We need a small 3D-printed desktop robot arm for technical colleges: six servo-driven axes plus a gripper, so that students can program real six-axis moves beside their laptops. We'd sell about 50 a year. It should reach at least 320 mm from the shoulder to the fingertips and carry 20 g out there. The gripper has to take anything from a plastic card to a 40 mm cube. Turning the base through 150° is plenty, and a quarter turn in a second is quick enough. Moves are short, in lessons of an hour or two, indoors and dry.

The foot has to stand inside a 160 mm circle, and the whole arm should stay under 800 g because it goes in and out of a cupboard. It must work standing loose on a table out to 170 mm from its centre. For full reach the college can fix it to a wooden bench, but they need to do that with the arm assembled. It plugs into the control box we already supply: 6 V, 12 A, sixteen channels of ordinary hobby-servo pulses (0.5 to 2.5 ms every 20 ms), three-pin plugs at 2.54 mm pitch.

Students will break things. A college should be able to change any servo with hand tools, and make most broken pieces itself; nearly all of them have a desktop filament printer. On our side we're a small workshop with filament and resin printers, a laser cutter, a folder, a small CNC mill and a lathe. Outside firms do our moulding, casting, sheet work, rubber and plating.

---

The hard case is the arm stretched level with 20 g in the jaws, because every gram beyond the shoulder works against one servo. I start with the servos that the control box can drive. A standard metal-gear servo stalls at 1.08 N m and weighs about 55 g; a micro one stalls at 0.22 N m and weighs 13.4 g. I rate both at half their stall torque.

**What the shoulder can hold**

My estimate of the links is 70 g for the upper arm, centred 55 mm out, 117 g for the forearm at about 147 mm, and 101 g for wrist and hand at about 265 mm. The load sits at 351 mm. That gives (70 × 55 + 117 × 147 + 101 × 265 + 20 × 351) × 9.81 / 10⁶ = 0.54 N m, which is exactly the standard servo's rating. The elbow sees (117 × 37 + 101 × 155 + 20 × 241) × 9.81 / 10⁶ = 0.24 N m. A micro servo would stall there, so shoulder and elbow get standard servos. The base lifts nothing, but a quarter turn in a second with the arm stretched takes about 0.012 kg m² × 6.3 rad/s² = 0.08 N m before friction. That is too close to a micro servo's 0.11, so the base gets a standard servo too.

The wrist goes the other way. Hand and load put about 0.04 N m on the bend axis, against a micro servo's 0.11. One standard servo there would add 42 g at 245 mm, or 0.10 N m at a shoulder with nothing to spare. Roll, bend, twist and gripper are therefore all micro servos. With all seven stalled the current is 3 × 2.5 + 4 × 1 = 11.5 A, inside the box's 12 A.

The reach follows from what must fit end to end. In the forearm, the elbow servo's mount ends 37.5 mm from the elbow, the braces run from 42 to 69, and the roll servo's back is at 71.5. With that servo's length and the wrist frame, the wrist centre lands at 135.5 mm. The upper arm is 110 mm, so that its 35 mm braces clear the base servo when the arm lies back and the forearm when it folds. The closed hand adds 110.5 mm, for 356 mm in all.

**Keeping the base from rocking**

The simplest turret hangs everything on the base servo's shaft. But 0.54 N m over a journal 7.9 mm long is 68 N at each end, and 0.05 mm of play there would grow to over 2 mm at the fingertips. I put the turntable between two rows of twenty-four 4 mm balls on a 112 mm circle instead. The worst ball then carries roughly 4 × 0.54 / (24 × 0.112) = 0.8 N, plus its share of the weight. That a printed groove takes this without denting isn't shown yet; a loaded arm has to stand and turn on it first. The servo's spline floats 0.4 mm in its horn, so the balls carry the weight and the tilt.

Printed races won't come out exact. The base's rim is 0.4 mm too high on purpose, and is rubbed down on a flat plate until the turntable runs free without rock. Six pegs place the retaining ring, with 0.6 mm of room in their sockets for the unlike shrinkage of two wide prints.

The foot is 140 mm across. Stretched level and loaded, the centre of mass lies 54.8 g m / 736 g = 74 mm out, beyond the 69.5 mm edge of contact, so the arm would tip. For full reach, three 3.5 mm wood screws go through the floor. They are driven through one 8 mm hole in the turntable, which turns to each screw in turn.

**Two sides to every large joint**

Shoulder and elbow are each driven on one side and run on a 623 ball bearing on the other. A single-sided arm would save plates, but it would put the sideways bending on the servo's output.

Each side of the upper arm is two 5 mm plates, end to end. The shoulder servo sits outside the arm and the elbow servo inside, so a one-piece driven plate would need a horn recess in each face, one of them printed over support. Split, it becomes one plate used twice, turned over. Two braces with 6 × 6 mm tenons set the length, and splices cover the seams. At the mortises a plate's section modulus is about 196 mm³, so even one plate alone at stall sees 1080 / 196 = 5.5 MPa, or about 17 at the mortises' sharp corners, where printed PETG yields at about 40. Stiffness and weight matter more than strength, which is why the braces are open ladders.

The forearm is built the same way with 4 mm plates. The wrist frame rides on the roll servo's horn alone. The bend joint is held above by its servo and below by a strap, whose pivot floats 0.4 mm each way to take up the scatter in the servo's height.

**Jaws that stay parallel**

Plain pincers would hold a 40 mm cube by its edges. I use two meshing sectors, module 1.5, one of them driven, with idle links that keep the fingers parallel. With 29 mm arms opened to 60° and 1 mm rubber pads, the gap is 2 × 29 × sin 60° − 2 = 48 mm. The pads meet with the arms still 2° from straight, so a card is gripped. Each jaw presses with 0.11 / (2 × 0.029) = 1.9 N at the servo's rating, so a friction coefficient of 0.05 holds the load of 0.2 N, and rubber gives far more.

Screws running in plastic would soon be loose. The idle pivots turn on steel sleeves, 3.96 mm in reamed 4.0 mm bores, and each screw is tightened against its sleeve.

**Making it, and making it again**

Moulds make no sense for thirty shapes at 50 arms a year, and a college couldn't replace a moulded piece. Nearly everything is therefore a filament print in PETG, which stands a warm servo better than PLA. The pieces are mostly flat, so most print without support and with their layers along the load. The base, its bearing, the cheeks, the sectors and the links are solid; most of the rest has three walls and 20% infill. Pilots are drilled and pivots reamed. The bearing seats are milled, because a 10 mm bearing needs a truer bore than a print gives. The sleeves are turned from free-cutting steel and the pads cut from NBR sheet. Servos, horns, balls, bearings and screws are bought.

The seven servo leads hang outside in free loops and go by extension leads to the box. That keeps them easy to change, but they can snag, so clips along the links still have to be drawn.

**Putting it together**

Every servo is first driven to mid-travel. The slewing bearing is stacked upside down on its ring, screwed shut and turned over, and the base servo goes in. The forearm is stacked from its far side, then the upper arm round it. The arm's cheeks drop into the turntable and are screwed from below, through holes in the base's floor. Wrist and gripper follow.

To change the base servo, the arm is swung forward and the servo lifts out between its sides. The cheeks' screws are underneath, so a fixed base has to come off its bench before the whole arm can be taken off. The shoulder's spline screw is reached with a 2 mm hexagon driver through the far bearing, once its bolt is out. The elbow servo is the slowest, since the near sides of both links have to be opened.

**Check against the brief**

- Reach 320 mm: met, 356 mm.
- 20 g at full reach: to be tested. On estimated masses, holding it there takes the shoulder's whole rating, with nothing left for speeding up. The shoulder needs a balance spring, which isn't in the model yet; until then the arm may pass through that pose but must not be parked in it.
- Card to 40 mm cube: met, 0 to 48 mm.
- Base turn of 150°: met, 180°.
- Quarter turn in a second: met on paper. The turn peaks at 180°/s, and the servos run at 300°/s unloaded and about 280 at the 0.08 N m it takes; to be tested loaded.
- Foot inside 160 mm: met, 140 mm. The shoulder servo overhangs it by about 1 mm.
- Under 800 g: met on estimate. My design figure is 600 g and the heavier link-by-link tally comes to about 720 g; the first arm gets weighed.
- Loose out to 170 mm: to be tested. I set the limit at 200 mm, with the three large joints under 145°/s. At rest with the hand hanging at 170 mm, the centre of mass is at most (70 × 55 + 117 × 126 + 121 × 170) / 736 = 53 mm out, inside the 69.5 mm edge. What sudden stops add has to be worked out.
- Bench fixing with the arm assembled: met, all three screws are reached within 80° of turn either way.
- Control box: met, 11.5 A of 12 A and seven channels of sixteen.
- Lessons of an hour or two: to be tested, for the servos' heat.
- Servo changes with hand tools: met, screws alone hold each servo.
- Pieces a college can make: met for most, 29 of 32 shapes. We supply the milled pivot plates, the sleeves and the pads. Many reprinted pieces still need their holes drilled or reamed.

Some weak spots stay open. The servos have no brakes, so the arm can sag when the power goes off; the balance spring has to be sized to hold the shoulder, and the hand must be lowered to the table before switching off, because the elbow can still sag. The roll servo's own bush carries about 0.08 N m of overhang from the wrist and hand, so play will show there first; the wrist frame needs a second bearing. And every base needs its rim fitted by hand, which the colleges' instructions must explain.

design.py (build123d, millimetres) builds the pieces and their assembly, and ends with product, the parts list, where each made piece names the folder of its shop programs. Its other words: bodies: what moves as one, the first standing still; joins: how the copies of a body hold; joints: a tree, each at 0 in the pose drawn; loops: pins that close a linkage; couples: gears, screws, belts and cables; cables: drawn only; order: each copy with the way it comes from, and how far; show: about six seconds of the product at work; yearly: how many are made in a year; spec: the ratings, loads, sizes and flows of such a product; drives: what moves each axis; tools: tool points with their payload. Part 1 of 2:

FILE: design.py
"""Printed desktop robot arm: six servo axes and a geared parallel gripper."""
import math

from build123d import *


# ---- Pose, degrees
SHOULDER_POSE, ELBOW_POSE, ROLL_POSE, BEND_POSE, TWIST_POSE, GRIP_POSE = 129, -111, -29, -21, 54, 59

# ---- Skeleton
SHOULDER_Z, ARM_L, FORE_L, FORE_Y, HAND_Z = 55, 110, 135.5, 3.5, -2

# ---- Holes and fits
EDGE, LEAD_IN, FIT, WASHER_T = 0.4, 0.5, 0.2, 0.5
SMALL_CLEAR, SMALL_PILOT, SMALL_SINK = 2.4, 1.7, 4.8  # ST2.2 thread-forming screws
LARGE_CLEAR, LARGE_PILOT = 3.2, 2.3  # ST2.9 thread-forming screws
TINY_CLEAR, TINY_SINK = 1.8, 3.6  # 1.6 mm thread-forming screws
PIVOT_CLEAR, PIVOT_PILOT = 2.6, 2  # both drilled, for the 2.5 mm screws that clamp the pivot sleeves
PIVOT_D, PIVOT_PLAY, SMALL_LEAD_IN = 4, 0.04, 0.3  # the reamed bores that run on those sleeves
SLEEVE_BORE, SLEEVE_L, COLLAR_D, COLLAR_T, SLEEVE_TIP = 2.55, 4.2, 5.5, 0.5, 0.2
TENON_W, CRUSH_W, CRUSH_PRESS = 6, 2, 0.08  # the braces' tenons, and the ribs that grip them in their mortises
M2_CLEAR, M3_CLEAR, M3_FLATS, M3_HEAD_H = 2.3, 3.3, 5.5, 2
BEARING_D, BEARING_W, BEARING_BORE, INNER_RING_D, LIP_D = 10, 4, 3, 5.2, 8  # ball bearing 623
BEARING_PRESS = 0.06
SEAT_PILOT_L, CHEEK_PILOT_L, BRACE_PILOT_L, MOUNT_PILOT_L, EDGE_PILOT_L = 8.5, 8, 11.5, 11, 6.5

# ---- Standard servo, MG996R class; heights count from the face that its tabs bear on
STD_L, STD_W, STD_SHAFT, STD_TABS, STD_TAB_T, STD_TAB_HOLE = 40.5, 20, 10, 54, 2.5, 4.2
STD_BOTTOM, STD_TOP, STD_BOSS, STD_SPLINE, STD_HORN, STD_LEAD = -30.5, 7, 8.5, 12.5, 14, -26.5
STD_HOLES = [(-STD_SHAFT + x, y) for x in (24, -24) for y in (5, -5)]  # standard servo pattern, 48 x 10
STD_CORNERS = [(-STD_SHAFT + x, y) for x in (18, -18) for y in (7.8, -7.8)]
STD_SPLINE_D, STD_SPLINE_TEETH, GROMMET_L, GROMMET_W, CASE_SCREW_SINK = 5.9, 25, 3, 4.2, 1.3
RIB_L, RIB_W, RIB_H = 53, 1.5, 1.8  # the rib along the servo's tabs
CROSS_R, CROSS_W, CROSS_T, CROSS_HUB_D, CROSS_HUB_H, CROSS_SCREW_R = 16.3, 5.5, 2.5, 9, 5.2, 14

# ---- Micro servo, MG90S: 22.8 x 12.2 x 28.5, and 32.5 over the spline; its horns are used as supplied
MIC_L, MIC_W, MIC_SHAFT, MIC_TABS, MIC_TAB_T, MIC_TAB_HOLE = 22.8, 12.2, 5.3, 32, 2, 2.3
MIC_BOTTOM, MIC_TOP, MIC_BOSS, MIC_SPLINE, MIC_HORN, MIC_LEAD = -20.5, 2, 8, 12, 13, -16.5
MIC_HOLES = [(-MIC_SHAFT + x, 0) for x in (13.8, -13.8)]
MIC_SPLINE_D, MIC_SPLINE_TEETH = 4.8, 20
BAR_R, BAR_ROOT_W, BAR_TIP_W, BAR_T, BAR_HUB_D, BAR_HUB_H = 15.5, 5, 4, 1.5, 7, 4.2
BAR_HOLE_D, BAR_HOLES, BAR_RUN_OUT = 1.2, (6.5, 8.5, 10.5, 12.5), 20

# ---- Base and turntable
BASE_R, BASE_H, BASE_BORE_R, BASE_ROUND = 70, 13.4, 60, 3
RIM_STOCK = 0.4  # fitting stock on the rim: the ridges of the printed races and their scatter take it up, and what is left is rubbed off
RIM_Z = BASE_H + RIM_STOCK
RING_R, RING_BORE_R, RING_H, RING_EDGE, RING_SCREW_R, RING_SCREW_Z = 66.5, 51, 4.6, 0.6, 64, 8.4
RING_SCREWS = [92 + 120 * k + side * 14 for k in range(3) for side in (-1, 1)]
SKIRT_T, PEG_D, PEG_H = 1.2, 4, 1.4
SOCKET_D, SOCKET_MOUTH_D, RING_CLEAR = 4.6, 5, 2.8  # room round the ring's pegs and screws, for the unlike shrinkage of two wide prints
DECK_Z, DECK_R, FLOOR_Z, HUB_SCREW_Z = 8.2, 51.5, 5.6, 4
CHANNEL_IN_R, CHANNEL_OUT_R = 32, 41  # the heads of the cheeks' screws swing round in it
BALL_D, BALLS, BALL_R, GROOVE_H, RACE_GAP, CAGE_W, CAGE_T = 4, 24, 56, 1.2, 2, 7, 1.6  # two rows of balls
FIXING_R, FIXING_D, FIXING_MID, FIXING_STEP, DRIVER_D, ACCESS_D = 44.5, 3.8, 160, 80, 8, 7
SPLINE_FLOAT = 0.4  # the base servo's spline slides in its horn, so that the balls carry the weight and the tilt
TABLE_R, TABLE_Z, TABLE_T, SEAT_L, SEAT_W = 59.5, 9, 4, 56, 25
TABLE_TOP, SEAT_Z = TABLE_Z + TABLE_T, FLOOR_Z + STD_HORN + SPLINE_FLOAT
RACE_Z, BALL_ROWS = TABLE_Z - RACE_GAP, (TABLE_Z - RACE_GAP / 2, TABLE_TOP + RACE_GAP / 2)
CHEEK_W, CHEEK_T, CHEEK_TOP, CHEEK_CORNER, CHEEK_SCREW_X, CHEEK_POCKET = 29, 9, 18, 4.5, 10.5, 1
CHEEK_FOOT = TABLE_TOP - CHEEK_POCKET - SHOULDER_Z

# ---- Upper arm
ARM_IN, ARM_T, ARM_W, BOSS_R, HORN_HOLE, SEAM = 23.5, 5, 23, 18, 8, 0.2
ARM_SEAM = 0.6  # between the ends of two plates, so that the braces' tenons alone set the arm's length
ARM_OUT = ARM_IN + ARM_T
HORN_Y = ARM_OUT - CROSS_T
SPLICE_T, RAIL_W, RAIL_RAMP, RAIL_TOE, BRACE_T, BRACE_Z = 3, 2.5, 5, 1, 6, 6.5
ARM_SPLICE_L, ARM_RAIL_L, ARM_PITCH = 44, 14, 27
ARM_BRACE_L, ARM_WINDOW_L, ARM_WINDOW_W, ARM_NOTCH = 35, 18, 13, 8
SPACER_L = 2.5
SERVO_CHEEK_Y, PIVOT_CHEEK_Y = -HORN_Y - STD_HORN, ARM_IN + BEARING_W + SPACER_L

# ---- Forearm
FORE_IN, FORE_T, FORE_W, ELBOW_W = 15.5, 4, 24, 30
FORE_BACK, FORE_STEP, FORE_TAPER, FORE_SEAM, FORE_FRONT = -18.5, 32, 6, 55.5, 98
FORE_SPLICE_L, FORE_PITCH = 31, 20
FORE_BRACE_L, FORE_WINDOW_L, FORE_WINDOW_W, FORE_NOTCH = 27, 9, 9, 4
NEAR_Y, FAR_Y = FORE_Y - FORE_IN, FORE_Y + FORE_IN
MOUNT_T, MOUNT_SCREW_Z, HEAD_SINK, CLAMP_L, CLAMP_T, CLAMP_PEG_H = 7, 7, 2, 17, 5, 2
MOUNT_L, (CLAMP_X, MOUNT_X) = 2 * FORE_IN - STD_TAB_T, sorted({-x for x, _ in STD_HOLES})
BULKHEAD_T, NOSE_L, LUG_L, TONGUE_Z, BULKHEAD_SCREW_X = 9, 3, 4, -22, 92
ROLL_SEAT_X = FORE_FRONT + NOSE_L - BULKHEAD_T

# ---- Wrist, measured from where the roll and bend axes cross
FRAME_W, FRAME_T, FRAME_NOSE, FRAME_TOP, FRAME_ROUND, FRAME_GUSSET, FRAME_SINK = 17, 6, 11.5, 29, 6, 3, 2
ROLL_HORN_X = ROLL_SEAT_X + MIC_HORN - FORE_L
FRAME_BACK = ROLL_HORN_X - BAR_T
FOOT_Z, FOOT_T, FOOT_X, FOOT_BOLT_X, FOOT_BOLT_Y, STRAP_T = -16, 5, -18.5, -22.5, 4.5, 3.4
STRAP_FLOAT = (SLEEVE_L - STRAP_T) / 2  # each way along its sleeve, for the scatter of the bend servo's height
M2_NUT_FLATS, NUT_POCKET, NUT_PRESS = 4, 1.4, 0.06
YOKE_T, YOKE_W, YOKE_FRONT, UPPER_YOKE_R, LOWER_YOKE_R, YOKE_SCREW_Y = 5, 28, 17, 13, 11, 8
YOKE_ROUND, YOKE_GRIP, YOKE_HEEL = 3.5, 4, 3
UPPER_YOKE_Z, LOWER_YOKE_Z = FRAME_TOP - MIC_HORN + BAR_T - YOKE_T, FOOT_Z - STRAP_T - STRAP_FLOAT - COLLAR_T
YOKE_PLATE_X, TWIST_SEAT_X = 11, 7.5
YOKE_SCREW_X = YOKE_PLATE_X + YOKE_T / 2

# ---- Hand
FLANGE_R, FLANGE_T, FLANGE_POCKET = 16, 4, 2
FLANGE_X = TWIST_SEAT_X + MIC_HORN - FLANGE_POCKET
FLANGE_FACE = FLANGE_X + FLANGE_T
PALM_LUG_L, PALM_LUG_W, PALM_LUG_T, PALM_LUG_Y, PALM_GRIP = 7, 9, 6, 8.5, 4.5
GRIP_SEAT_H = 2
PALM_W, PALM_T, PALM_Z, PALM_FRONT, PALM_NOSE_W = 49, 8, -2.5, 57.5, 19
MODULE, TEETH, BACKLASH, PRESSURE = 1.5, 16, 0.3, 20
SECTOR_X, SECTOR_Y, IDLER_X, IDLER_Y = 36.5, MODULE * TEETH / 2, 54, 5.5
LINK_L, LINK_W, LINK_T, LOWER_LINK_T, SECTOR_ARM_W, DRIVE_HUB_R = 29, 5.6, 4, 5, 6.8, 6.5
GRIP_OPEN, STOP_D, STOP_L, STOP_NOTCH_R = 60, 2.2, 18, 3
PALM_MID, GRIP_SEAT_Z, SECTOR_Z = PALM_Z + PALM_T / 2, PALM_Z - GRIP_SEAT_H, PALM_Z + PALM_T + COLLAR_T
LINK_Z, LOWER_LINK_Z = PALM_MID + SLEEVE_L + COLLAR_T, PALM_MID - SLEEVE_L - COLLAR_T - LOWER_LINK_T
FINGER_W, JAW_ROOT, JAW_TIP, JAW_W = 7, 1.5, 27.5, 5.8
PAD_L, PAD_W, PAD_T, PAD_ROUND = JAW_TIP - JAW_ROOT - EDGE, PALM_T - 2 * EDGE, 1, 0.5
SWING_X, SWING_Y = LINK_L * math.cos(math.radians(GRIP_POSE)), LINK_L * math.sin(math.radians(GRIP_POSE))

# ---- Leads
CORE_D, PLUG_L, PLUG_W, PLUG_T, PLUG_PITCH = 1.2, 14, 8, 2.6, 2.54  # three-way servo plug

X, Y, Z = Vector(1, 0, 0), Vector(0, 1, 0), Vector(0, 0, 1)
ON_BED = (Align.CENTER, Align.CENTER, Align.MIN)
SIDES = (-1, 1)


def polar(radius, angle):
    return radius * math.cos(math.radians(angle)), radius * math.sin(math.radians(angle))


def cut_holes(holes):
    """Bores each (mouth, direction, diameter, depth) into the piece that is being built."""
    for mouth, way, d, depth in holes:
        with Locations(Plane(origin=mouth, z_dir=way)):
            Cylinder(d / 2, depth, align=ON_BED, mode=Mode.SUBTRACT)


def through(points, d, thickness, z=0):
    """Holes down through a plate that lies on z."""
    return [((x, y, z + thickness), -Z, d, thickness) for x, y in points]


def break_edges(part, axis=Axis.Z):
    """Chamfers the outlines of a plate's two faces."""
    faces = part.faces().filter_by(axis).sort_by(axis)
    chamfer([edge for face in (faces[0], faces[-1]) for edge in face.outer_wire().edges()], EDGE)


def cut_pocket(outline, depth, lead_in=LEAD_IN):
    """Sinks an outline into the face that it lies on, with a lead-in round its mouth."""
    face = outline.faces()[0]
    inward = -face.normal_at()
    extrude(face, depth, dir=inward, mode=Mode.SUBTRACT)
    mouth = Face(face.outer_wire().offset_2d(lead_in, kind=Kind.INTERSECTION))
    loft([mouth, face.translate(inward * lead_in)], ruled=True, mode=Mode.SUBTRACT)


def cut_pivots(points, thickness, z=0):
    """Bores for the pivot sleeves through a plate that lies on z, with a lead-in at both ends."""
    for height, way in ((z, -Z), (z + thickness, Z)):
        with Locations(*[Plane(origin=(x, y, height), z_dir=way) for x, y in points]):
            CounterSinkHole(PIVOT_D / 2, PIVOT_D / 2 + SMALL_LEAD_IN, thickness, 90)


def cut_mortises(points, thickness):
    """Through a side plate, under the splice; a rib at each end is crushed by the tenon, and leaves it no play along the link."""
    with BuildSketch() as mortises:
        with Locations(*points):
            Rectangle(TENON_W + 2 * FIT, BRACE_T + FIT)
            with GridLocations(TENON_W - CRUSH_PRESS + CRUSH_W, 0, 2, 1):
                Rectangle(CRUSH_W, CRUSH_W, mode=Mode.SUBTRACT)
    extrude(mortises.sketch, thickness, mode=Mode.SUBTRACT)


def add_pegs(points, d, height):
    """Locating pegs under the face at z = 0, each with a lead-in."""
    with Locations(*[Plane(origin=(x, y, 0), z_dir=-Z) for x, y in points]):
        Cylinder(d / 2, height - EDGE, align=ON_BED)
        with Locations((0, 0, height - EDGE)):
            Cone(d / 2, d / 2 - EDGE, EDGE, align=ON_BED)


def cut_standard_seat(plane, depth):
    """A window for a standard servo, with a notch at each end for the rib on its tabs."""
    with BuildSketch(plane) as window:
        with Locations((-STD_SHAFT, 0)):
            Rectangle(STD_L + 2 * FIT, STD_W + 2 * FIT)
    cut_pocket(window.sketch, depth)
    with Locations(plane.location * Pos(-STD_SHAFT, 0, 0)):
        Box(RIB_L + 2 * FIT, RIB_W + 2 * FIT, 2 * (RIB_H + FIT), mode=Mode.SUBTRACT)


def micro_window(plane):
    with BuildSketch(plane) as window:
        with Locations((-MIC_SHAFT, 0)):
            Rectangle(MIC_L + 2 * FIT, MIC_W + 2 * FIT)
    return window.sketch


def cross_outline(plane, gap=0):
    """The four arms of a standard servo's horn."""
    with BuildSketch(plane) as cross:
        Circle(CROSS_HUB_D / 2 + 2 + gap)
        for angle in (0, 90):
            SlotOverall(2 * (CROSS_R + gap), CROSS_W + 2 * gap, rotation=angle)
    return cross.sketch


def bar_outline(plane, gap=0, arms=(BAR_R, -BAR_R)):
    """The tapered arms of a micro servo's horn, each reaching that far along x."""
    taper = (BAR_ROOT_W - BAR_TIP_W) / 2 / (BAR_R - BAR_TIP_W / 2)
    with BuildSketch(plane) as bar:
        Circle(BAR_HUB_D / 2 + gap)
        for reach in arms:
            side, neck = math.copysign(1, reach), abs(reach) - BAR_TIP_W / 2
            root, tip = BAR_ROOT_W / 2 + gap, BAR_ROOT_W / 2 - taper * neck + gap
            with BuildLine():
                Polyline((side * neck, tip), (0, root), (0, -root), (side * neck, -tip))
                ThreePointArc((side * neck, -tip), (side * (neck + tip), 0), (side * neck, tip))
            make_face()
    return bar.sketch


def spline_outline(plane, d, teeth):
    with BuildSketch(plane) as spline:
        Polygon(*[polar(d / 2 - 0.25 * (k % 2), 180 * k / teeth) for k in range(2 * teeth)], align=None)
    return spline.sketch


def groove_section(face_z, way):
    """A right-angled ball groove in the face at that height, sunk up or down."""
    half = BALL_D / math.sqrt(2) - RACE_GAP / 2
    floor_z = face_z + way * GROOVE_H
    with BuildSketch(Plane.XZ) as groove:
        Polygon((BALL_R - half, face_z), (BALL_R + half, face_z), (BALL_R + half - GROOVE_H, floor_z), (BALL_R - half + GROOVE_H, floor_z), align=None)
    return groove.sketch


CROSS_SCREWS = [polar(CROSS_SCREW_R, 90 * k) for k in range(4)]
BAR_SCREWS = [side * BAR_HOLES[1] for side in SIDES]


# ======== Base and turntable ========
# Loose on the desk, the arm is run with its jaws within 200 of the base axis and its three large joints under 145 degrees a second;
# stretched level with its load, its centre of mass would lie beyond the rim.
# For its full reach and speed, three 3.5 mm pan-head wood screws fix the floor to the bench. They are driven from above, through
# one hole in the turntable, which is turned to each in turn
FIXINGS = [polar(FIXING_R, FIXING_MID + k * FIXING_STEP) for k in (-1, 0, 1)]
RING_POINTS = [polar(RING_SCREW_R, angle) for angle in RING_SCREWS]
CHEEK_MIDS = (SERVO_CHEEK_Y + CHEEK_T / 2, PIVOT_CHEEK_Y + CHEEK_T / 2)
CHEEK_SCREWS = [(side * CHEEK_SCREW_X, y) for y in CHEEK_MIDS for side in SIDES]


def make_base():
    """A dish with the lowest ball race; the base servo's horn is let into its floor. On assembly its rim is rubbed down on a flat plate until the turntable runs free without rock."""
    with BuildPart() as base:
        with BuildSketch(Plane.XZ) as section:
            Polygon((0, 0), (BASE_R, 0), (BASE_R, RIM_Z), (BASE_BORE_R, RIM_Z), (BASE_BORE_R, RACE_Z), (DECK_R, RACE_Z), (DECK_R, DECK_Z),
                    (CHANNEL_OUT_R, DECK_Z), (CHANNEL_OUT_R, FLOOR_Z), (CHANNEL_IN_R, FLOOR_Z), (CHANNEL_IN_R, DECK_Z), (0, DECK_Z), align=None)
            corner = lambda r, z: section.vertices().sort_by_distance((r, z, 0))[0]
            fillet(corner(BASE_R, RIM_Z), BASE_ROUND)
            chamfer([corner(BASE_R, 0), corner(BASE_BORE_R, RIM_Z)], LEAD_IN)
        revolve(axis=Axis.Z)
        revolve(groove_section(RACE_Z, -1), Axis.Z, mode=Mode.SUBTRACT)
        cut_pocket(cross_outline(Plane.XY.offset(DECK_Z), FIT / 2), DECK_Z - FLOOR_Z)
        cut_holes(through(CHEEK_SCREWS, ACCESS_D, FLOOR_Z))  # the cheeks' screws go in through these
        cut_holes(through([(0, 0)], HORN_HOLE, FLOOR_Z))  # the horn is pushed out through this
        with Locations(*[(x, y, DECK_Z) for x, y in FIXINGS]):
            CounterBoreHole(FIXING_D / 2, DRIVER_D / 2, DECK_Z - FLOOR_Z, DECK_Z)
        with Locations(*[(x, y, RIM_Z) for x, y in RING_POINTS]):
            CounterSinkHole(SOCKET_D / 2, SOCKET_MOUTH_D / 2, PEG_H + FIT + RIM_STOCK, 90)
        with Locations(Plane(origin=(0, 0, 0), x_dir=X, z_dir=-Z)):
            with Locations(*[(x, -y) for x, y in CROSS_SCREWS]):
                CounterBoreHole(SMALL_CLEAR / 2, SMALL_SINK / 2, HUB_SCREW_Z, FLOOR_Z)
            with Locations(*[(x, -y) for x, y in RING_POINTS]):
                CounterBoreHole(RING_CLEAR / 2, SMALL_SINK / 2, RING_SCREW_Z, RIM_Z)
    return base.part


RING_PILOTS = through(RING_POINTS, SMALL_PILOT, RING_H + PEG_H, -PEG_H)


def make_retaining_ring():
    """Holds the turntable down on the upper row of balls, behind a skirt. Six pegs place and clock it on the base; its groove centres it on the balls."""
    roof, skirt = TABLE_TOP + RACE_GAP - BASE_H, RING_BORE_R + SKIRT_T
    with BuildPart() as ring:
        with BuildSketch(Plane.XZ) as section:
            Polygon((RING_BORE_R, 0), (skirt, 0), (skirt, roof), (BASE_BORE_R, roof), (BASE_BORE_R, 0), (RING_R, 0),
                    (RING_R, RING_H), (RING_BORE_R, RING_H), align=None)
            chamfer(section.vertices().group_by(Axis.Y)[-1], RING_EDGE)
        revolve(axis=Axis.Z)
        revolve(groove_section(roof, 1), Axis.Z, mode=Mode.SUBTRACT)
        add_pegs(RING_POINTS, PEG_D, PEG_H)
        cut_holes(RING_PILOTS)
    return ring.part


def make_ball_cage():
    # keeps a row of balls evenly spaced
    with BuildPart() as cage:
        Cylinder(BALL_R + CAGE_W / 2, CAGE_T, align=ON_BED)
        Hole(BALL_R - CAGE_W / 2)
        with PolarLocations(BALL_R, BALLS):
            Hole(BALL_D / 2 + FIT)
    return cage.part


TURNTABLE_PILOTS = [((x, y, SEAT_Z), -Z, LARGE_PILOT, SEAT_PILOT_L) for x, y in STD_HOLES]


def make_turntable():
    """A disc with a ball race in each face, a seat for the base servo and pockets for the cheeks."""
    with BuildPart() as table:
        with Locations((0, 0, TABLE_Z)):
            Cylinder(TABLE_R, TABLE_T, align=ON_BED)
        break_edges(table)
        revolve(groove_section(TABLE_Z, 1), Axis.Z, mode=Mode.SUBTRACT)
        revolve(groove_section(TABLE_TOP, -1), Axis.Z, mode=Mode.SUBTRACT)
        with BuildSketch(Plane.XY.offset(TABLE_TOP)):
            with Locations((-STD_SHAFT, 0)):
                RectangleRounded(SEAT_L, SEAT_W, 1)
        extrude(amount=SEAT_Z - TABLE_TOP)
        cut_standard_seat(Plane.XY.offset(SEAT_Z), SEAT_Z - TABLE_Z)
        for y in CHEEK_MIDS:
            with BuildSketch(Plane(origin=(0, y, TABLE_TOP)), mode=Mode.PRIVATE) as pocket:
                Rectangle(CHEEK_W + FIT, CHEEK_T + FIT)
            cut_pocket(pocket.sketch, CHEEK_POCKET)
        cut_holes(through(CHEEK_SCREWS, LARGE_CLEAR, TABLE_T, TABLE_Z) + through([polar(FIXING_R, FIXING_MID)], DRIVER_D, TABLE_T, TABLE_Z) + TURNTABLE_PILOTS)
    return table.part


def cheek_outline():
    """Drawn about the shoulder axis."""
    with BuildSketch() as outline:
        with Locations((0, CHEEK_FOOT)):
            Rectangle(CHEEK_W, CHEEK_TOP - CHEEK_FOOT, align=(Align.CENTER, Align.MIN))
        chamfer(outline.vertices().group_by(Axis.Y)[-1], CHEEK_CORNER)
    return outline.sketch


CHEEK_PILOTS = [((side * CHEEK_SCREW_X, CHEEK_FOOT, CHEEK_T / 2), Y, LARGE_PILOT, CHEEK_PILOT_L) for side in SIDES]
SERVO_CHEEK_PILOTS = CHEEK_PILOTS + through([(y, x) for x, y in STD_HOLES], LARGE_PILOT, CHEEK_T)


def make_servo_cheek():
    with BuildPart() as cheek:
        extrude(cheek_outline(), CHEEK_T)
        break_edges(cheek)
        cut_standard_seat(Plane(origin=(0, 0, CHEEK_T), x_dir=Y, z_dir=Z), CHEEK_T)
        cut_holes(SERVO_CHEEK_PILOTS)
    return cheek.part


def make_pivot_cheek():
    with BuildPart() as cheek:
        extrude(cheek_outline(), CHEEK_T)
        break_edges(cheek)
        cut_holes(CHEEK_PILOTS + through([(0, 0)], M3_CLEAR, CHEEK_T))
    return cheek.part


# ======== Upper arm: each side is two plates, end to end at mid-arm under a splice and keyed by the braces ========
def paddle_outline():
    with BuildSketch() as outline:
        Circle(BOSS_R)
        Rectangle((ARM_L - ARM_SEAM) / 2, ARM_W, align=(Align.MIN, Align.CENTER))
        fillet(outline.vertices().filter_by_position(Axis.X, 1, BOSS_R - 1), 4)
    return outline.sketch


PADDLE_TENONS = [((ARM_L - ARM_PITCH) / 2, side * BRACE_Z) for side in SIDES]


def make_horn_plate():
    """Driven through the walls of the recess that its four-arm horn lies in; the screws only keep the horn there."""
    with BuildPart() as plate:
        extrude(paddle_outline(), ARM_T)
        break_edges(plate)
        cut_pocket(cross_outline(Plane.XY.offset(ARM_T), FIT / 2), CROSS_T)
        cut_holes(through([(0, 0)], HORN_HOLE, ARM_T) + through(CROSS_SCREWS, SMALL_CLEAR, ARM_T))
        cut_mortises(PADDLE_TENONS, ARM_T)
    return plate.part


def make_pivot_plate():
    """Carries a 623 bearing against a lip."""
    with BuildPart() as plate:
        extrude(paddle_outline(), ARM_T)
        break_edges(plate)
        with Locations((0, 0, ARM_T)):
            CounterBoreHole(LIP_D / 2, (BEARING_D - BEARING_PRESS) / 2, BEARING_W, ARM_T)
            CounterSinkHole(LIP_D / 2, BEARING_D / 2 + EDGE, ARM_T, 90)
        cut_mortises(PADDLE_TENONS, ARM_T)
    return plate.part


def splice_screws(pitch):
    return [(i * pitch / 2, j * BRACE_Z) for i in SIDES for j in SIDES]


def make_arm_splice():
    """A pad over the seam, with a stiffening rail along each edge that runs out in a ramp."""
    end = ARM_SPLICE_L / 2 + ARM_RAIL_L
    with BuildPart() as splice:
        with BuildSketch(Plane.XZ):
            Polygon((-end, 0), (end, 0), (end, RAIL_TOE), (end - RAIL_RAMP, SPLICE_T), (RAIL_RAMP - end, SPLICE_T), (-end, RAIL_TOE), align=None)
        extrude(amount=ARM_W / 2, both=True)
        with BuildSketch():
            with GridLocations(2 * ARM_SPLICE_L, 0, 2, 1):
                RectangleRounded(ARM_SPLICE_L, ARM_W - 2 * RAIL_W, 1)
        extrude(amount=SPLICE_T, mode=Mode.SUBTRACT)
        cut_holes(through(splice_screws(ARM_PITCH), SMALL_CLEAR, SPLICE_T))
    return splice.part


def brace_pilots(reach, pitch):
    return [((i * pitch / 2, j * reach, BRACE_T / 2), -j * Y, SMALL_PILOT, BRACE_PILOT_L) for i in SIDES for j in SIDES]


def brace(length, half_width, reach, pitch, window_l, window_w, notch):
    """A ladder between the side plates: one window, a notch in each edge, and four tenons that take the splices' screws."""
    with BuildPart() as ladder:
        with BuildSketch():
            Rectangle(length, 2 * half_width)
            Rectangle(window_l, window_w, mode=Mode.SUBTRACT)
            with GridLocations(0, 2 * half_width, 1, 2):
                Rectangle(window_l, 2 * notch, mode=Mode.SUBTRACT)
        extrude(amount=BRACE_T)
        break_edges(ladder)
        with GridLocations(pitch, 0, 2, 1):
            Box(TENON_W, 2 * reach, BRACE_T, align=ON_BED)
        ends = ladder.edges().group_by(Axis.Y)
        chamfer(ends[0] + ends[-1], LEAD_IN)
        cut_holes(brace_pilots(reach, pitch))
    return ladder.part


# The tenons stop short of the splices, so that the screws clamp each plate against the brace's shoulders.
ARM_REACH, FORE_REACH = ARM_OUT - FIT, FORE_IN + FORE_T - FIT
ARM_BRACE_PILOTS, FORE_BRACE_PILOTS = brace_pilots(ARM_REACH, ARM_PITCH), brace_pilots(FORE_REACH, FORE_PITCH)


def make_arm_brace():
    return brace(ARM_BRACE_L, ARM_IN, ARM_REACH, ARM_PITCH, ARM_WINDOW_L, ARM_WINDOW_W, ARM_NOTCH)


# ======== Forearm ========
def make_forearm_splice():
    with BuildPart() as splice:
        Box(FORE_SPLICE_L, FORE_W, SPLICE_T, align=ON_BED)
        break_edges(splice)
        cut_holes(through(splice_screws(FORE_PITCH), SMALL_CLEAR, SPLICE_T))
    return splice.part


def make_forearm_brace():
    return brace(FORE_BRACE_L, FORE_IN, FORE_REACH, FORE_PITCH, FORE_WINDOW_L, FORE_WINDOW_W, FORE_NOTCH)


ELBOW_TENONS, FRONT_TENONS = ([(FORE_SEAM + end * FORE_PITCH / 2, side * BRACE_Z) for side in SIDES] for end in SIDES)
BULKHEAD_SCREWS = [(BULKHEAD_SCREW_X, side * BRACE_Z) for side in SIDES]
REAR_TAB_SCREWS, FRONT_TAB_SCREWS = ([(x, y) for _, y in STD_HOLES[:2]] for x in (CLAMP_X, MOUNT_X))
MOUNT_SCREWS = [(MOUNT_X, side * MOUNT_SCREW_Z) for side in SIDES]


def make_elbow_servo_plate():
    """Drawn about the elbow axis; the servo's gear cover stands through its window."""
    half = [(FORE_BACK, ELBOW_W / 2), (FORE_STEP, ELBOW_W / 2), (FORE_STEP + FORE_TAPER, FORE_W / 2), (FORE_SEAM - SEAM / 2, FORE_W / 2)]
    with BuildPart() as plate:
        with BuildSketch() as outline:
            Polygon(*[(x, -y) for x, y in half], *half[::-1], align=None)
            fillet(outline.vertices().filter_by_position(Axis.X, FORE_BACK - 1, FORE_STEP + FORE_TAPER + 1), 4)
        extrude(amount=FORE_T)
        break_edges(plate)
        cut_standard_seat(Plane(origin=(0, 0, 0), x_dir=-X, z_dir=-Z), FORE_T)
        with Locations(*[(x, y, FORE_T) for x, y in REAR_TAB_SCREWS]):
            CounterBoreHole(SMALL_CLEAR / 2, SMALL_SINK / 2, HEAD_SINK, FORE_T)
        cut_holes(through(FRONT_TAB_SCREWS, SMALL_CLEAR, FORE_T))
        cut_mortises(ELBOW_TENONS, FORE_T)
    return plate.part


def make_elbow_pivot_plate():
    """Reaches behind the elbow servo, and holds the idle pivot's bolt."""
    with BuildPart() as plate:
        with BuildSketch():
            Circle(FORE_W / 2)
            Rectangle(FORE_SEAM - SEAM / 2, FORE_W, align=(Align.MIN, Align.CENTER))
        extrude(amount=FORE_T)
        break_edges(plate)
        with Locations(*[(x, y, FORE_T) for x, y in MOUNT_SCREWS]):
            CounterBoreHole(SMALL_CLEAR / 2, SMALL_SINK / 2, HEAD_SINK, FORE_T)
        with BuildSketch():
            RegularPolygon((M3_FLATS + FIT) / 2, 6, major_radius=False)  # keeps the head of an ISO 4017 M3 from turning
        extrude(amount=M3_HEAD_H, mode=Mode.SUBTRACT)
        cut_holes(through([(0, 0)], M3_CLEAR, FORE_T))
        cut_mortises(ELBOW_TENONS, FORE_T)
    return plate.part


MOUNT_PILOTS = ([((0, y, MOUNT_T / 2), X, SMALL_PILOT, MOUNT_PILOT_L) for _, y in FRONT_TAB_SCREWS]
                + [((MOUNT_L, y, MOUNT_T / 2), -X, SMALL_PILOT, MOUNT_PILOT_L) for _, y in MOUNT_SCREWS])
CLAMP_PEGS = [(0, y) for _, y in REAR_TAB_SCREWS]
CLAMP_PILOTS = through(CLAMP_PEGS, SMALL_PILOT, CLAMP_T + CLAMP_PEG_H, -CLAMP_PEG_H)


def make_servo_mount():
    """Stands between the elbow servo's front tab and the far plate."""
    with BuildPart() as mount:
        Box(MOUNT_L, STD_W, MOUNT_T, align=(Align.MIN, Align.CENTER, Align.MIN))
        break_edges(mount)
        cut_holes(MOUNT_PILOTS)
    return mount.part


def make_tab_clamp():
    # sits by two pegs in the holes of the elbow servo's rear tab, and takes that tab's screws
    with BuildPart() as clamp:
        with BuildSketch():
            RectangleRounded(MOUNT_T, CLAMP_L, 2)
        extrude(amount=CLAMP_T)
        break_edges(clamp)
        add_pegs(CLAMP_PEGS, STD_TAB_HOLE - FIT, CLAMP_PEG_H)
        cut_holes(CLAMP_PILOTS)
    return clamp.part


def make_front_plate():
    """From the splice on, a rail runs along each edge and down into the rounded nose."""
    rail_from, rail_to = FORE_SEAM + FORE_SPLICE_L / 2 + SEAM, FORE_FRONT - NOSE_L
    with BuildPart() as plate:
        with BuildSketch():
            with Locations((FORE_SEAM + SEAM / 2, 0)):
                Rectangle(FORE_FRONT - FORE_SEAM - SEAM / 2, FORE_W, align=(Align.MIN, Align.CENTER))
        extrude(amount=FORE_T)
        fillet(plate.edges().filter_by(Axis.Y).group_by(Axis.X)[-1].sort_by(Axis.Z)[-1], NOSE_L)
        chamfer(plate.edges().group_by(Axis.Z)[0], EDGE)
        with BuildSketch(*[Plane.XZ.offset(side * (FORE_W - RAIL_W) / 2) for side in SIDES]):
            Polygon((rail_from, FORE_T), (rail_to, FORE_T), (rail_to - RAIL_RAMP, FORE_T + SPLICE_T), (rail_from, FORE_T + SPLICE_T), align=None)
        extrude(amount=RAIL_W / 2, both=True)
        cut_holes(through(BULKHEAD_SCREWS, SMALL_CLEAR, FORE_T))
        cut_mortises(FRONT_TENONS, FORE_T)
    return plate.part


BULKHEAD_PILOTS = ([((0, 0, z), X, SMALL_PILOT, BULKHEAD_T) for z, _ in MIC_HOLES]
                   + [((BULKHEAD_SCREW_X - ROLL_SEAT_X, i * FORE_IN, j * BRACE_Z), -i * Y, SMALL_PILOT, EDGE_PILOT_L) for i in SIDES for j in SIDES])


def make_bulkhead():
    """Closes the forearm and holds the roll servo; drawn about that servo's seat."""
    with BuildPart() as bulkhead:
        with BuildSketch(Plane.YZ):
            Rectangle(2 * FORE_IN, FORE_W)
            RectangleRounded(FRAME_W, -TONGUE_Z, 2, align=(Align.CENTER, Align.MAX))
        extrude(amount=BULKHEAD_T)
        lug_w = FORE_IN - MIC_W / 2 - 1
        with Locations(*[(-LUG_L / 2, side * (FORE_IN - lug_w / 2), 0) for side in SIDES]):
            Box(LUG_L, lug_w, FORE_W)
        corners = bulkhead.faces().sort_by(Axis.X)[-1].edges().filter_by(Axis.Z).sort_by(Axis.Y)
        chamfer([corners[0], corners[-1]], NOSE_L)
        cut_pocket(micro_window(Plane(origin=(0, 0, 0), x_dir=Z, z_dir=-X)), BULKHEAD_T)
        cut_holes(BULKHEAD_PILOTS)
    return bulkhead.part


# ======== Wrist ========
FOOT_BOLTS = [(FOOT_BOLT_X, side * FOOT_BOLT_Y) for side in SIDES]
FRAME_PILOTS = through(MIC_HOLES, SMALL_PILOT, FRAME_T, FRAME_TOP - FRAME_T)


def make_wrist_frame():
    """Rides on the roll servo's horn and carries the bend servo on its top arm."""
    inside, under = FRAME_BACK + FRAME_T, FRAME_TOP - FRAME_T
    with BuildPart() as frame:
        with BuildSketch(Plane.XZ) as side:
            Polygon((FRAME_BACK, FOOT_Z), (FOOT_X, FOOT_Z), (FOOT_X, FOOT_Z + FOOT_T), (inside, FOOT_Z + FOOT_T), (inside, under - FRAME_GUSSET),
                    (inside + FRAME_GUSSET, under), (FRAME_NOSE, under), (FRAME_NOSE, FRAME_TOP), (FRAME_BACK, FRAME_TOP), align=None)
            fillet(side.vertices().sort_by_distance((FRAME_BACK, FRAME_TOP, 0))[0], FRAME_ROUND)
        extrude(amount=FRAME_W / 2, both=True)
        break_edges(frame, Axis.Y)
        cut_pocket(micro_window(Plane.XY.offset(FRAME_TOP)), FRAME_T)
        cut_pocket(bar_outline(Plane(origin=(FRAME_BACK, 0, 0), x_dir=Z, z_dir=-X), FIT / 2, (BAR_R, -BAR_RUN_OUT)), BAR_T)
        with Locations(Plane.YZ.offset(inside)):
            CounterBoreHole(M2_CLEAR / 2, BAR_HUB_D / 2, FRAME_SINK, FRAME_T)
            with Locations(*[(0, z) for z in BAR_SCREWS]):
                CounterBoreHole(TINY_CLEAR / 2, TINY_SINK / 2, FRAME_SINK, FRAME_T)
        for x, y in FOOT_BOLTS:  # the strap's nuts are pressed in, and stay there
            with BuildSketch(Plane(origin=(x, y, FOOT_Z + FOOT_T)), mode=Mode.PRIVATE) as pocket:
                RegularPolygon((M2_NUT_FLATS - NUT_PRESS) / 2, 6, major_radius=False)
            cut_pocket(pocket.sketch, NUT_POCKET, SMALL_LEAD_IN)
        cut_holes(FRAME_PILOTS + through(FOOT_BOLTS, M2_CLEAR, FOOT_T, FOOT_Z))
    return frame.part


STRAP_PIVOT = through([(0, 0)], PIVOT_D, STRAP_T)


def make_wrist_strap():
    """The frame's lower arm, which bears the bend joint's idle pivot."""
    with BuildPart() as strap:
        with BuildSketch():
            Circle(FRAME_W / 2)
            Rectangle(-FRAME_BACK, FRAME_W, align=(Align.MAX, Align.CENTER))
        extrude(amount=STRAP_T)
        break_edges(strap)
        cut_pivots([(0, 0)], STRAP_T)
        cut_holes(through(FOOT_BOLTS, M2_CLEAR, STRAP_T))
    return strap.part


YOKE_SCREWS = [(YOKE_SCREW_X, side * YOKE_SCREW_Y) for side in SIDES]


def cut_yoke_screws():
    """Two holes, whose head seats run out through the rounded front edge."""
    cut_holes(through(YOKE_SCREWS, SMALL_CLEAR, YOKE_T) + through(YOKE_SCREWS, SMALL_SINK, YOKE_T - YOKE_GRIP, YOKE_GRIP))
    with Locations(*[(x, y, YOKE_GRIP) for x, y in YOKE_SCREWS]):
        Box(SMALL_SINK, SMALL_SINK, YOKE_T, align=(Align.MIN, Align.CENTER, Align.MIN), mode=Mode.SUBTRACT)


def yoke_outline(radius):
    """Round about the bend axis, and as wide as the yoke plate in front."""
    half = [(0, radius), (YOKE_PLATE_X, YOKE_W / 2), (YOKE_FRONT, YOKE_W / 2)]
    with BuildSketch() as outline:
        with BuildLine():
            ThreePointArc((0, radius), (-radius, 0), (0, -radius))
            Polyline(*[(x, -y) for x, y in half], *half[::-1])
        make_face()
    return outline.sketch


def make_upper_yoke():
    """The bend servo's horn lies in a slot along its top, and stands out behind."""
    with BuildPart() as yoke:
        extrude(yoke_outline(UPPER_YOKE_R), YOKE_T)
        fillet(yoke.edges().group_by(Axis.Z)[-1].sort_by(Axis.X)[-1], YOKE_ROUND)
        chamfer(yoke.edges().group_by(Axis.Z)[0], EDGE)
        cut_pocket(bar_outline(Plane.XY.offset(YOKE_T), FIT / 2, (BAR_RUN_OUT, -BAR_RUN_OUT)), BAR_T)
        cut_yoke_screws()
        cut_holes(through([(x, 0) for x in BAR_SCREWS], TINY_CLEAR, YOKE_T) + through([(0, 0)], M2_CLEAR, YOKE_T))
    return yoke.part


LOWER_YOKE_HOLE = through([(0, 0)], PIVOT_CLEAR, YOKE_T)


def make_lower_yoke():
    with BuildPart() as yoke:
        extrude(yoke_outline(LOWER_YOKE_R), YOKE_T)
        fillet(yoke.edges().group_by(Axis.Z)[-1].sort_by(Axis.X)[-1], YOKE_ROUND)
        chamfer(yoke.edges().group_by(Axis.Z)[0], EDGE)
        with BuildSketch(Plane.XZ):
            Polygon((-LOWER_YOKE_R, YOKE_T - YOKE_HEEL), (-LOWER_YOKE_R + 2 * YOKE_HEEL, YOKE_T), (-LOWER_YOKE_R, YOKE_T), align=None)
        extrude(amount=YOKE_W / 2, both=True, mode=Mode.SUBTRACT)
        cut_yoke_screws()
        cut_holes(LOWER_YOKE_HOLE)
    return yoke.part


YOKE_PLATE_PILOTS = ([((TWIST_SEAT_X, -y, HAND_Z), X, SMALL_PILOT, YOKE_PLATE_X + YOKE_T - TWIST_SEAT_X) for y, _ in MIC_HOLES]
                     + [((x, y, z), way, SMALL_PILOT, EDGE_PILOT_L) for x, y in YOKE_SCREWS for z, way in ((UPPER_YOKE_Z, -Z), (LOWER_YOKE_Z, Z))])


def make_yoke_plate():
    """Joins the two yokes and holds the twist servo."""
    with BuildPart() as plate:
        with BuildSketch(Plane.YZ.offset(YOKE_PLATE_X)):
            with Locations((0, LOWER_YOKE_Z)):
                Rectangle(YOKE_W, UPPER_YOKE_Z - LOWER_YOKE_Z, align=(Align.CENTER, Align.MIN))
        extrude(amount=YOKE_T)
        with BuildSketch(Plane.YZ.offset(TWIST_SEAT_X)):  # the servo's seat, with an ear for its far tab
            with Locations((MIC_SHAFT, HAND_Z)):
                RectangleRounded(MIC_TABS + 2, MIC_W + 4.4, 2)
        extrude(amount=YOKE_PLATE_X + YOKE_T - TWIST_SEAT_X)
        chamfer(plate.faces().sort_by(Axis.X)[-1].edges(), EDGE)
        cut_pocket(micro_window(Plane(origin=(TWIST_SEAT_X, 0, HAND_Z), x_dir=-Y, z_dir=-X)), YOKE_PLATE_X + YOKE_T - TWIST_SEAT_X)
        cut_holes(YOKE_PLATE_PILOTS)
    return plate.part


# ======== Hand, drawn along the twist axis from the bend axis ========
PALM_SCREWS = [(FLANGE_FACE + PALM_LUG_L / 2, side * PALM_LUG_Y) for side in SIDES]


def make_flange():
    """A disc on the twist servo's horn, with two lugs that the palm lies on."""
    with BuildPart() as flange:
        with BuildSketch(Plane.YZ.offset(FLANGE_X)):
            Circle(FLANGE_R)
        extrude(amount=FLANGE_T)
        break_edges(flange, Axis.X)
        with Locations(*[(x, y, PALM_Z - PALM_LUG_T) for x, y in PALM_SCREWS]):
            Box(PALM_LUG_L, PALM_LUG_W, PALM_LUG_T, align=ON_BED)
        cut_pocket(bar_outline(Plane(origin=(FLANGE_X, 0, 0), x_dir=Z, z_dir=-X), FIT / 2, (BAR_RUN_OUT, -BAR_RUN_OUT)), FLANGE_POCKET)
        cut_holes([((FLANGE_X, 0, z), X, TINY_CLEAR, FLANGE_T) for z in BAR_SCREWS] + [((FLANGE_X, 0, 0), X, M2_CLEAR, FLANGE_T)])
        with Locations(*[Plane(origin=(x, y, PALM_Z - PALM_LUG_T), z_dir=-Z) for x, y in PALM_SCREWS]):
            CounterBoreHole(SMALL_CLEAR / 2, SMALL_SINK / 2, PALM_LUG_T - PALM_GRIP, PALM_LUG_T)
    return flange.part


IDLER_PIVOTS = [(IDLER_X, side * IDLER_Y) for side in SIDES]
PALM_PILOTS = (through([(SECTOR_X, SECTOR_Y + y) for y, _ in MIC_HOLES], SMALL_PILOT, PALM_T + GRIP_SEAT_H, GRIP_SEAT_Z)
               + through(PALM_SCREWS, SMALL_PILOT, PALM_T, PALM_Z) + through([(SECTOR_X, -SECTOR_Y)], PIVOT_PILOT, PALM_T, PALM_Z))
PALM_PIVOTS = through(IDLER_PIVOTS, PIVOT_D, PALM_T, PALM_Z)


def make_palm():
    half = [(FLANGE_FACE, PALM_W / 2), (PALM_FRONT - (PALM_W - PALM_NOSE_W) / 2, PALM_W / 2), (PALM_FRONT, PALM_NOSE_W / 2)]
    with BuildPart() as palm:
        with BuildSketch(Plane.XY.offset(PALM_Z)) as outline:
            Polygon(*[(x, -y) for x, y in half], *half[::-1], align=None)
            fillet(outline.vertices(), 2.5)
            with Locations((FLANGE_FACE, 0)):
                Rectangle(5, 5, mode=Mode.SUBTRACT)  # room for the horn screw's head
        extrude(amount=PALM_T)
        break_edges(palm)
        with Locations((SECTOR_X, SECTOR_Y - MIC_SHAFT, GRIP_SEAT_Z)):  # a seat for each of the servo's tabs
            Box(MIC_W, MIC_TABS + 1, GRIP_SEAT_H, align=ON_BED)
        cut_pocket(micro_window(Plane(origin=(SECTOR_X, SECTOR_Y, GRIP_SEAT_Z), x_dir=Y, z_dir=-Z)), PALM_T + GRIP_SEAT_H)
        cut_pivots(IDLER_PIVOTS, PALM_T, PALM_Z)
        cut_holes(PALM_PILOTS)
    return palm.part


PITCH_R, TOOTH_STEP = MODULE * TEETH / 2, 360 / TEETH
ROOT_R, TIP_R, BASE_CIRCLE_R = PITCH_R - 1.25 * MODULE, PITCH_R + MODULE, PITCH_R * math.cos(math.radians(PRESSURE))


def sector_outline(teeth_at, hub_r):
    """A hub with its arm along x, and involute teeth at the given angles."""
    involute = lambda r: math.degrees(math.tan(a := math.acos(BASE_CIRCLE_R / r)) - a)
    half = lambda r: TOOTH_STEP / 4 - math.degrees(BACKLASH / 4 / PITCH_R) + involute(PITCH_R) - involute(r)
    radii = [BASE_CIRCLE_R + (TIP_R - BASE_CIRCLE_R) * k / 4 for k in range(5)]
    first, last = min(teeth_at) - TOOTH_STEP / 2, max(teeth_at) + TOOTH_STEP / 2
    with BuildSketch() as outline:
        with BuildLine():
            start = polar(ROOT_R, first)
            Line((0, 0), start)
            for angle in sorted(teeth_at):
                rising, falling = ([polar(r, angle + side * half(r)) for r in radii] for side in SIDES)
                feet = [polar(ROOT_R, angle + side * half(BASE_CIRCLE_R)) for side in SIDES]
                RadiusArc(start, feet[0], -ROOT_R)
                for foot, flank in zip(feet, (rising, falling)):
                    Line(foot, flank[0])
                    Spline(*flank)
                RadiusArc(rising[-1], falling[-1], -TIP_R)
                start = feet[1]
            RadiusArc(start, polar(ROOT_R, last), -ROOT_R)
            Line(polar(ROOT_R, last), (0, 0))
        make_face()
        Circle(hub_r)
        with Locations((LINK_L / 2, 0)):
            SlotCenterToCenter(LINK_L, SECTOR_ARM_W)
    return outline.sketch


LINK_ENDS = [(0, 0), (LINK_L, 0)]
IDLE_PIVOTS, DRIVE_PIVOT = through(LINK_ENDS, PIVOT_D, LINK_T), through(LINK_ENDS[1:], PIVOT_D, LINK_T)


def make_drive_sector():
    """The gripper servo's one-arm horn lies under its arm. Its small hub clears the stop screw, which meets a notch when the jaws are open."""
    stop_x, stop_y = polar(MIC_HOLES[0][0], 90 - GRIP_OPEN)
    with BuildPart() as sector:
        extrude(sector_outline([-90 - TOOTH_STEP * k for k in range(-1, 4)], DRIVE_HUB_R), LINK_T)
        cut_pocket(bar_outline(Plane(origin=(0, 0, 0), x_dir=X, z_dir=-Z), FIT / 2, (BAR_R,)), GRIP_SEAT_Z + MIC_HORN - SECTOR_Z, SMALL_LEAD_IN)
        cut_holes(through([(0, 0)], M2_CLEAR, LINK_T) + through([(stop_x, stop_y - STOP_D / 2 + STOP_NOTCH_R)], 2 * STOP_NOTCH_R, LINK_T))
        cut_pivots(LINK_ENDS[1:], LINK_T)
    return sector.part


def make_idle_sector():
    """Its teeth stand half a pitch on from the drive sector's."""
    with BuildPart() as sector:
        extrude(sector_outline([90 + TOOTH_STEP * (k + 0.5) for k in range(-2, 4)], ROOT_R), LINK_T)
        cut_pivots(LINK_ENDS, LINK_T)
    return sector.part


def link(thickness, holes):
    with BuildPart() as bar:
        with BuildSketch():
            with Locations((LINK_L / 2, 0)):
                SlotCenterToCenter(LINK_L, LINK_W)
        extrude(amount=thickness)
        break_edges(bar)
        cut_holes(holes)
    return bar.part


UPPER_LINK_HOLES, LOWER_LINK_PILOTS = through(LINK_ENDS, PIVOT_CLEAR, LINK_T), through(LINK_ENDS, PIVOT_PILOT, LOWER_LINK_T)


def make_upper_link():
    return link(LINK_T, UPPER_LINK_HOLES)


def make_lower_link():
    return link(LOWER_LINK_T, LOWER_LINK_PILOTS)


KNUCKLE = (SECTOR_X - IDLER_X, SECTOR_Y - IDLER_Y)
FINGER_PILOT, FINGER_PIVOT = through([KNUCKLE], PIVOT_PILOT, PALM_T, -PALM_T / 2), through([(0, 0)], PIVOT_D, PALM_T, -PALM_T / 2)


def make_finger():
    """Drawn about the links' pivot; turned over, it serves the other side."""
    with BuildPart() as finger:
        with BuildSketch():
            with Locations((KNUCKLE[0] / 2, KNUCKLE[1] / 2)):
                RectangleRounded(math.hypot(*KNUCKLE) + FINGER_W, FINGER_W, 1, rotation=math.degrees(math.atan(KNUCKLE[1] / KNUCKLE[0])))
            with Locations((JAW_ROOT, -IDLER_Y)):
                Rectangle(JAW_TIP - JAW_ROOT, JAW_W, align=Align.MIN)
        extrude(amount=PALM_T / 2, both=True)
        break_edges(finger)
        cut_holes(FINGER_PILOT)
        cut_pivots([(0, 0)], PALM_T, -PALM_T / 2)
    return finger.part


def make_jaw_pad():
    """Self-adhesive rubber over a jaw's face. The pads meet 3 degrees before the arms meet the links, so that a thin part is gripped past all play."""
    with BuildPart() as pad:
        with BuildSketch():
            RectangleRounded(PAD_L, PAD_W, PAD_ROUND)
        extrude(amount=PAD_T)
    return pad.part


def make_pivot_sleeve():
    """A pivot's journal and thrust collar. Its screw is tightened against it, and what turns on it keeps its end play; two meet in the palm and in each finger."""
    bore, journal, top = SLEEVE_BORE / 2, (PIVOT_D - PIVOT_PLAY) / 2, COLLAR_T + SLEEVE_L
    with BuildPart() as sleeve:
        with BuildSketch(Plane.XZ) as section:
            Polygon((bore, 0), (COLLAR_D / 2, 0), (COLLAR_D / 2, COLLAR_T), (journal, COLLAR_T), (journal, top), (bore, top), align=None)
            chamfer(section.vertices().sort_by_distance((journal, top, 0))[0], SLEEVE_TIP)
        revolve(axis=Axis.Z)
    return sleeve.part

# ======== Bought parts ========
def make_standard_case():
    """Gear cover with tabs, middle body and bottom cover."""
    # motor, four spur stages, potentiometer and H-bridge board are inside the bought unit
    with BuildPart() as case:
        with BuildSketch(Plane.XY.offset(STD_BOTTOM)):
            with Locations((-STD_SHAFT, 0)):
                RectangleRounded(STD_L, STD_W, 1.2)
        extrude(amount=STD_TOP - STD_BOTTOM)
        chamfer(case.edges().group_by(Axis.Z)[-1], 1)
        chamfer(case.edges().group_by(Axis.Z)[0], EDGE)
        for z in (STD_LEAD, -STD_TAB_T - 3):
            with BuildSketch(Plane.XY.offset(z)):
                with Locations((-STD_SHAFT, 0)):
                    Rectangle(STD_L + 1, STD_W + 1)
                    RectangleRounded(STD_L - 0.5, STD_W - 0.5, 1, mode=Mode.SUBTRACT)
            extrude(amount=0.3, mode=Mode.SUBTRACT)
        with BuildSketch() as tabs:
            with Locations((-STD_SHAFT, 0)):
                Rectangle(STD_TABS, STD_W - 1)
            chamfer(tabs.vertices(), 1.2)
        extrude(amount=-STD_TAB_T)
        with Locations((-STD_SHAFT, 0, 0)):
            Box(RIB_L, RIB_W, RIB_H, align=ON_BED)
        with Locations((0, 0, STD_TOP)):
            Cone(8.5, 7, STD_BOSS - STD_TOP, align=ON_BED)
        with Locations((STD_L / 2 - STD_SHAFT, 0, STD_LEAD)):
            Box(2 * GROMMET_L, GROMMET_W, 4)
        cut_holes(through(STD_HOLES, STD_TAB_HOLE, STD_TAB_T, -STD_TAB_T) + [((0, 0, STD_BOSS), -Z, 6.1, 8)])
        cut_holes([((x, y, STD_BOTTOM), Z, d, depth) for x, y in STD_CORNERS for d, depth in ((5.6, CASE_SCREW_SINK), (1.6, 20))])
    return case.part


def make_micro_case():
    with BuildPart() as case:
        with BuildSketch(Plane.XY.offset(MIC_BOTTOM)):
            with Locations((-MIC_SHAFT, 0)):
                RectangleRounded(MIC_L, MIC_W, 0.8)
        extrude(amount=MIC_TOP - MIC_BOTTOM)
        break_edges(case)
        for z in (MIC_LEAD, -MIC_TAB_T - 3):
            with BuildSketch(Plane.XY.offset(z)):
                with Locations((-MIC_SHAFT, 0)):
                    Rectangle(MIC_L + 1, MIC_W + 1)
                    RectangleRounded(MIC_L - 0.4, MIC_W - 0.4, 0.6, mode=Mode.SUBTRACT)
            extrude(amount=0.3, mode=Mode.SUBTRACT)
        with BuildSketch():
            with Locations((-MIC_SHAFT, 0)):
                RectangleRounded(MIC_TABS, MIC_W, 0.8)
        extrude(amount=-MIC_TAB_T)
        with BuildSketch(Plane.XY.offset(MIC_TOP)):
            Circle(MIC_W / 2 - 0.5)
            with Locations((-MIC_W / 2, 0)):
                Circle(2.8)
        extrude(amount=MIC_BOSS - MIC_TOP)
        cut_holes(through(MIC_HOLES, MIC_TAB_HOLE, MIC_TAB_T, -MIC_TAB_T) + [((0, 0, MIC_BOSS), -Z, 4.9, 6)])
    return case.part


def servo_output(journal_d, journal_l, boss, top, spline_d, teeth, thread, depth):
    """The output shaft: journal, spline and tapped centre."""
    with BuildPart() as shaft:
        with Locations((0, 0, boss - journal_l)):
            Cylinder(journal_d / 2, journal_l, align=ON_BED)
        extrude(spline_outline(Plane.XY.offset(boss), spline_d - 0.04, teeth), top - boss)
        cut_holes([((0, 0, top), -Z, thread, depth)])
    return shaft.part


def make_standard_output():
    return servo_output(6, 7.9, STD_BOSS, STD_SPLINE, STD_SPLINE_D, STD_SPLINE_TEETH, 3, 7)


def make_micro_output():
    return servo_output(4.8, 5.9, MIC_BOSS, MIC_SPLINE, MIC_SPLINE_D, MIC_SPLINE_TEETH, 2, 7)


def make_cross_horn():
    """Drawn from its flat face, with the hub below."""
    with BuildPart() as horn:
        extrude(cross_outline(Plane.XY), -CROSS_T)
        Cylinder(CROSS_HUB_D / 2, CROSS_HUB_H, align=(Align.CENTER, Align.CENTER, Align.MAX))
        extrude(spline_outline(Plane.XY.offset(STD_SPLINE - STD_HORN), STD_SPLINE_D, STD_SPLINE_TEETH), -CROSS_HUB_H, mode=Mode.SUBTRACT)
        cut_holes(through([(0, 0)], M3_CLEAR, CROSS_T, -CROSS_T) + through(CROSS_SCREWS, SMALL_PILOT, CROSS_T, -CROSS_T))
        with Locations((0, 0, -CROSS_HUB_H)):
            Cone(STD_SPLINE_D / 2 + SMALL_LEAD_IN, STD_SPLINE_D / 2 - SMALL_LEAD_IN, 2 * SMALL_LEAD_IN, align=ON_BED, mode=Mode.SUBTRACT)
    return horn.part


def micro_horn(*arms):
    with BuildPart() as horn:
        extrude(bar_outline(Plane.XY, arms=arms), -BAR_T)
        Cylinder(BAR_HUB_D / 2, BAR_HUB_H, align=(Align.CENTER, Align.CENTER, Align.MAX))
        extrude(spline_outline(Plane.XY.offset(MIC_SPLINE - MIC_HORN), MIC_SPLINE_D, MIC_SPLINE_TEETH), -BAR_HUB_H, mode=Mode.SUBTRACT)
        cut_holes(through([(0, 0)], M2_CLEAR, BAR_T, -BAR_T) + through([(math.copysign(x, reach), 0) for x in BAR_HOLES for reach in arms], BAR_HOLE_D, BAR_T, -BAR_T))
    return horn.part


def make_bar_horn():
    return micro_horn(BAR_R, -BAR_R)


def make_stub_horn():
    return micro_horn(BAR_R)


def make_plug():
    """The lead enters at z = 0; two chamfered edges key it."""
    with BuildPart() as plug:
        Box(PLUG_W, PLUG_T, PLUG_L, align=ON_BED)
        chamfer(plug.edges().filter_by(Axis.Z).group_by(Axis.Y)[-1], 0.6)
        with Locations((0, 0, PLUG_L)):
            with GridLocations(PLUG_PITCH, 0, 3, 1):
                Box(1, 1, PLUG_L, mode=Mode.SUBTRACT)
        with Locations((0, -PLUG_T / 2, PLUG_L / 2)):
            with GridLocations(PLUG_PITCH, 0, 3, 1):
                Box(1.5, 0.8, 4, mode=Mode.SUBTRACT)
    return plug.part


PAN_HEADS = {1.6: (3.2, 1.3), 2: (4, 1.6), 2.2: (4.2, 1.8), 2.5: (4.75, 2.1), 2.9: (5.5, 2.4), 3: (5.6, 2.4)}


def make_pan_screw(d, length, pointed=False):
    head_d, head_h = PAN_HEADS[d]
    tip_r, tip_l = (0.1 * d, 0.8 * d) if pointed else (0.38 * d, 0.12 * d)
    with BuildPart() as screw:
        with BuildSketch(Plane.XZ) as section:
            Polygon((0, -length), (tip_r, -length), (d / 2, tip_l - length), (d / 2, 0), (head_d / 2, 0), (head_d / 2, head_h), (0, head_h), align=None)
            fillet(section.vertices().sort_by_distance((head_d / 2, head_h, 0))[0], head_h / 2)
        revolve(axis=Axis.Z)
        with Locations((0, 0, head_h)):
            for angle in (0, 90):
                Box(0.55 * head_d, 0.13 * head_d, head_h, rotation=(0, 0, angle), mode=Mode.SUBTRACT)
    return screw.part


def make_button_screw(d, length, head_d, head_h, key):
    with BuildPart() as screw:
        with BuildSketch(Plane.XZ) as section:
            Polygon((0, -length), (d / 2, -length), (d / 2, 0), (head_d / 2, 0), (head_d / 2, head_h), (0, head_h), align=None)
            fillet(section.vertices().sort_by_distance((head_d / 2, head_h, 0))[0], 0.85 * head_h)
        revolve(axis=Axis.Z)
        with BuildSketch(Plane.XY.offset(head_h)):
            RegularPolygon(key / 2, 6, major_radius=False)
        extrude(amount=-key / 2, mode=Mode.SUBTRACT)
    return screw.part


def make_hex_bolt(d, length, flats, head_h):
    with BuildPart() as bolt:
        with BuildSketch():
            RegularPolygon(flats / 2, 6, major_radius=False)
        extrude(amount=head_h)
        with Locations((0, 0, -length)):
            Cylinder(d / 2, length, align=ON_BED)
    return bolt.part


def make_nut(d, flats, height, collar=0):
    with BuildPart() as nut:
        with BuildSketch():
            RegularPolygon(flats / 2, 6, major_radius=False)
        extrude(amount=height)
        if collar:
            Cylinder(flats / 2 - 0.15, height + collar, align=ON_BED)
        Hole(d / 2)
    return nut.part


def make_ring(bore, outside, height):
    with BuildPart() as ring:
        Cylinder(outside / 2, height, align=ON_BED)
        Hole(bore / 2)
    return ring.part


def make_ball():
    with BuildPart() as ball:
        Sphere(BALL_D / 2)
    return ball.part


# ======== Where the links and their parts stand ========
def seat(frame, at, way=Z, along=None):
    """A place in a frame, with its z along way and its x along the other."""
    return frame * Plane(origin=at, x_dir=along, z_dir=way).location


def point(frame, x=0, y=0, z=0):
    return [round(v, 4) for v in (frame * Pos(x, y, z)).position]


def direction(frame, way=Z):
    return [round(v, 6) for v in (frame * Pos(way)).position - frame.position]


DESK = Location()
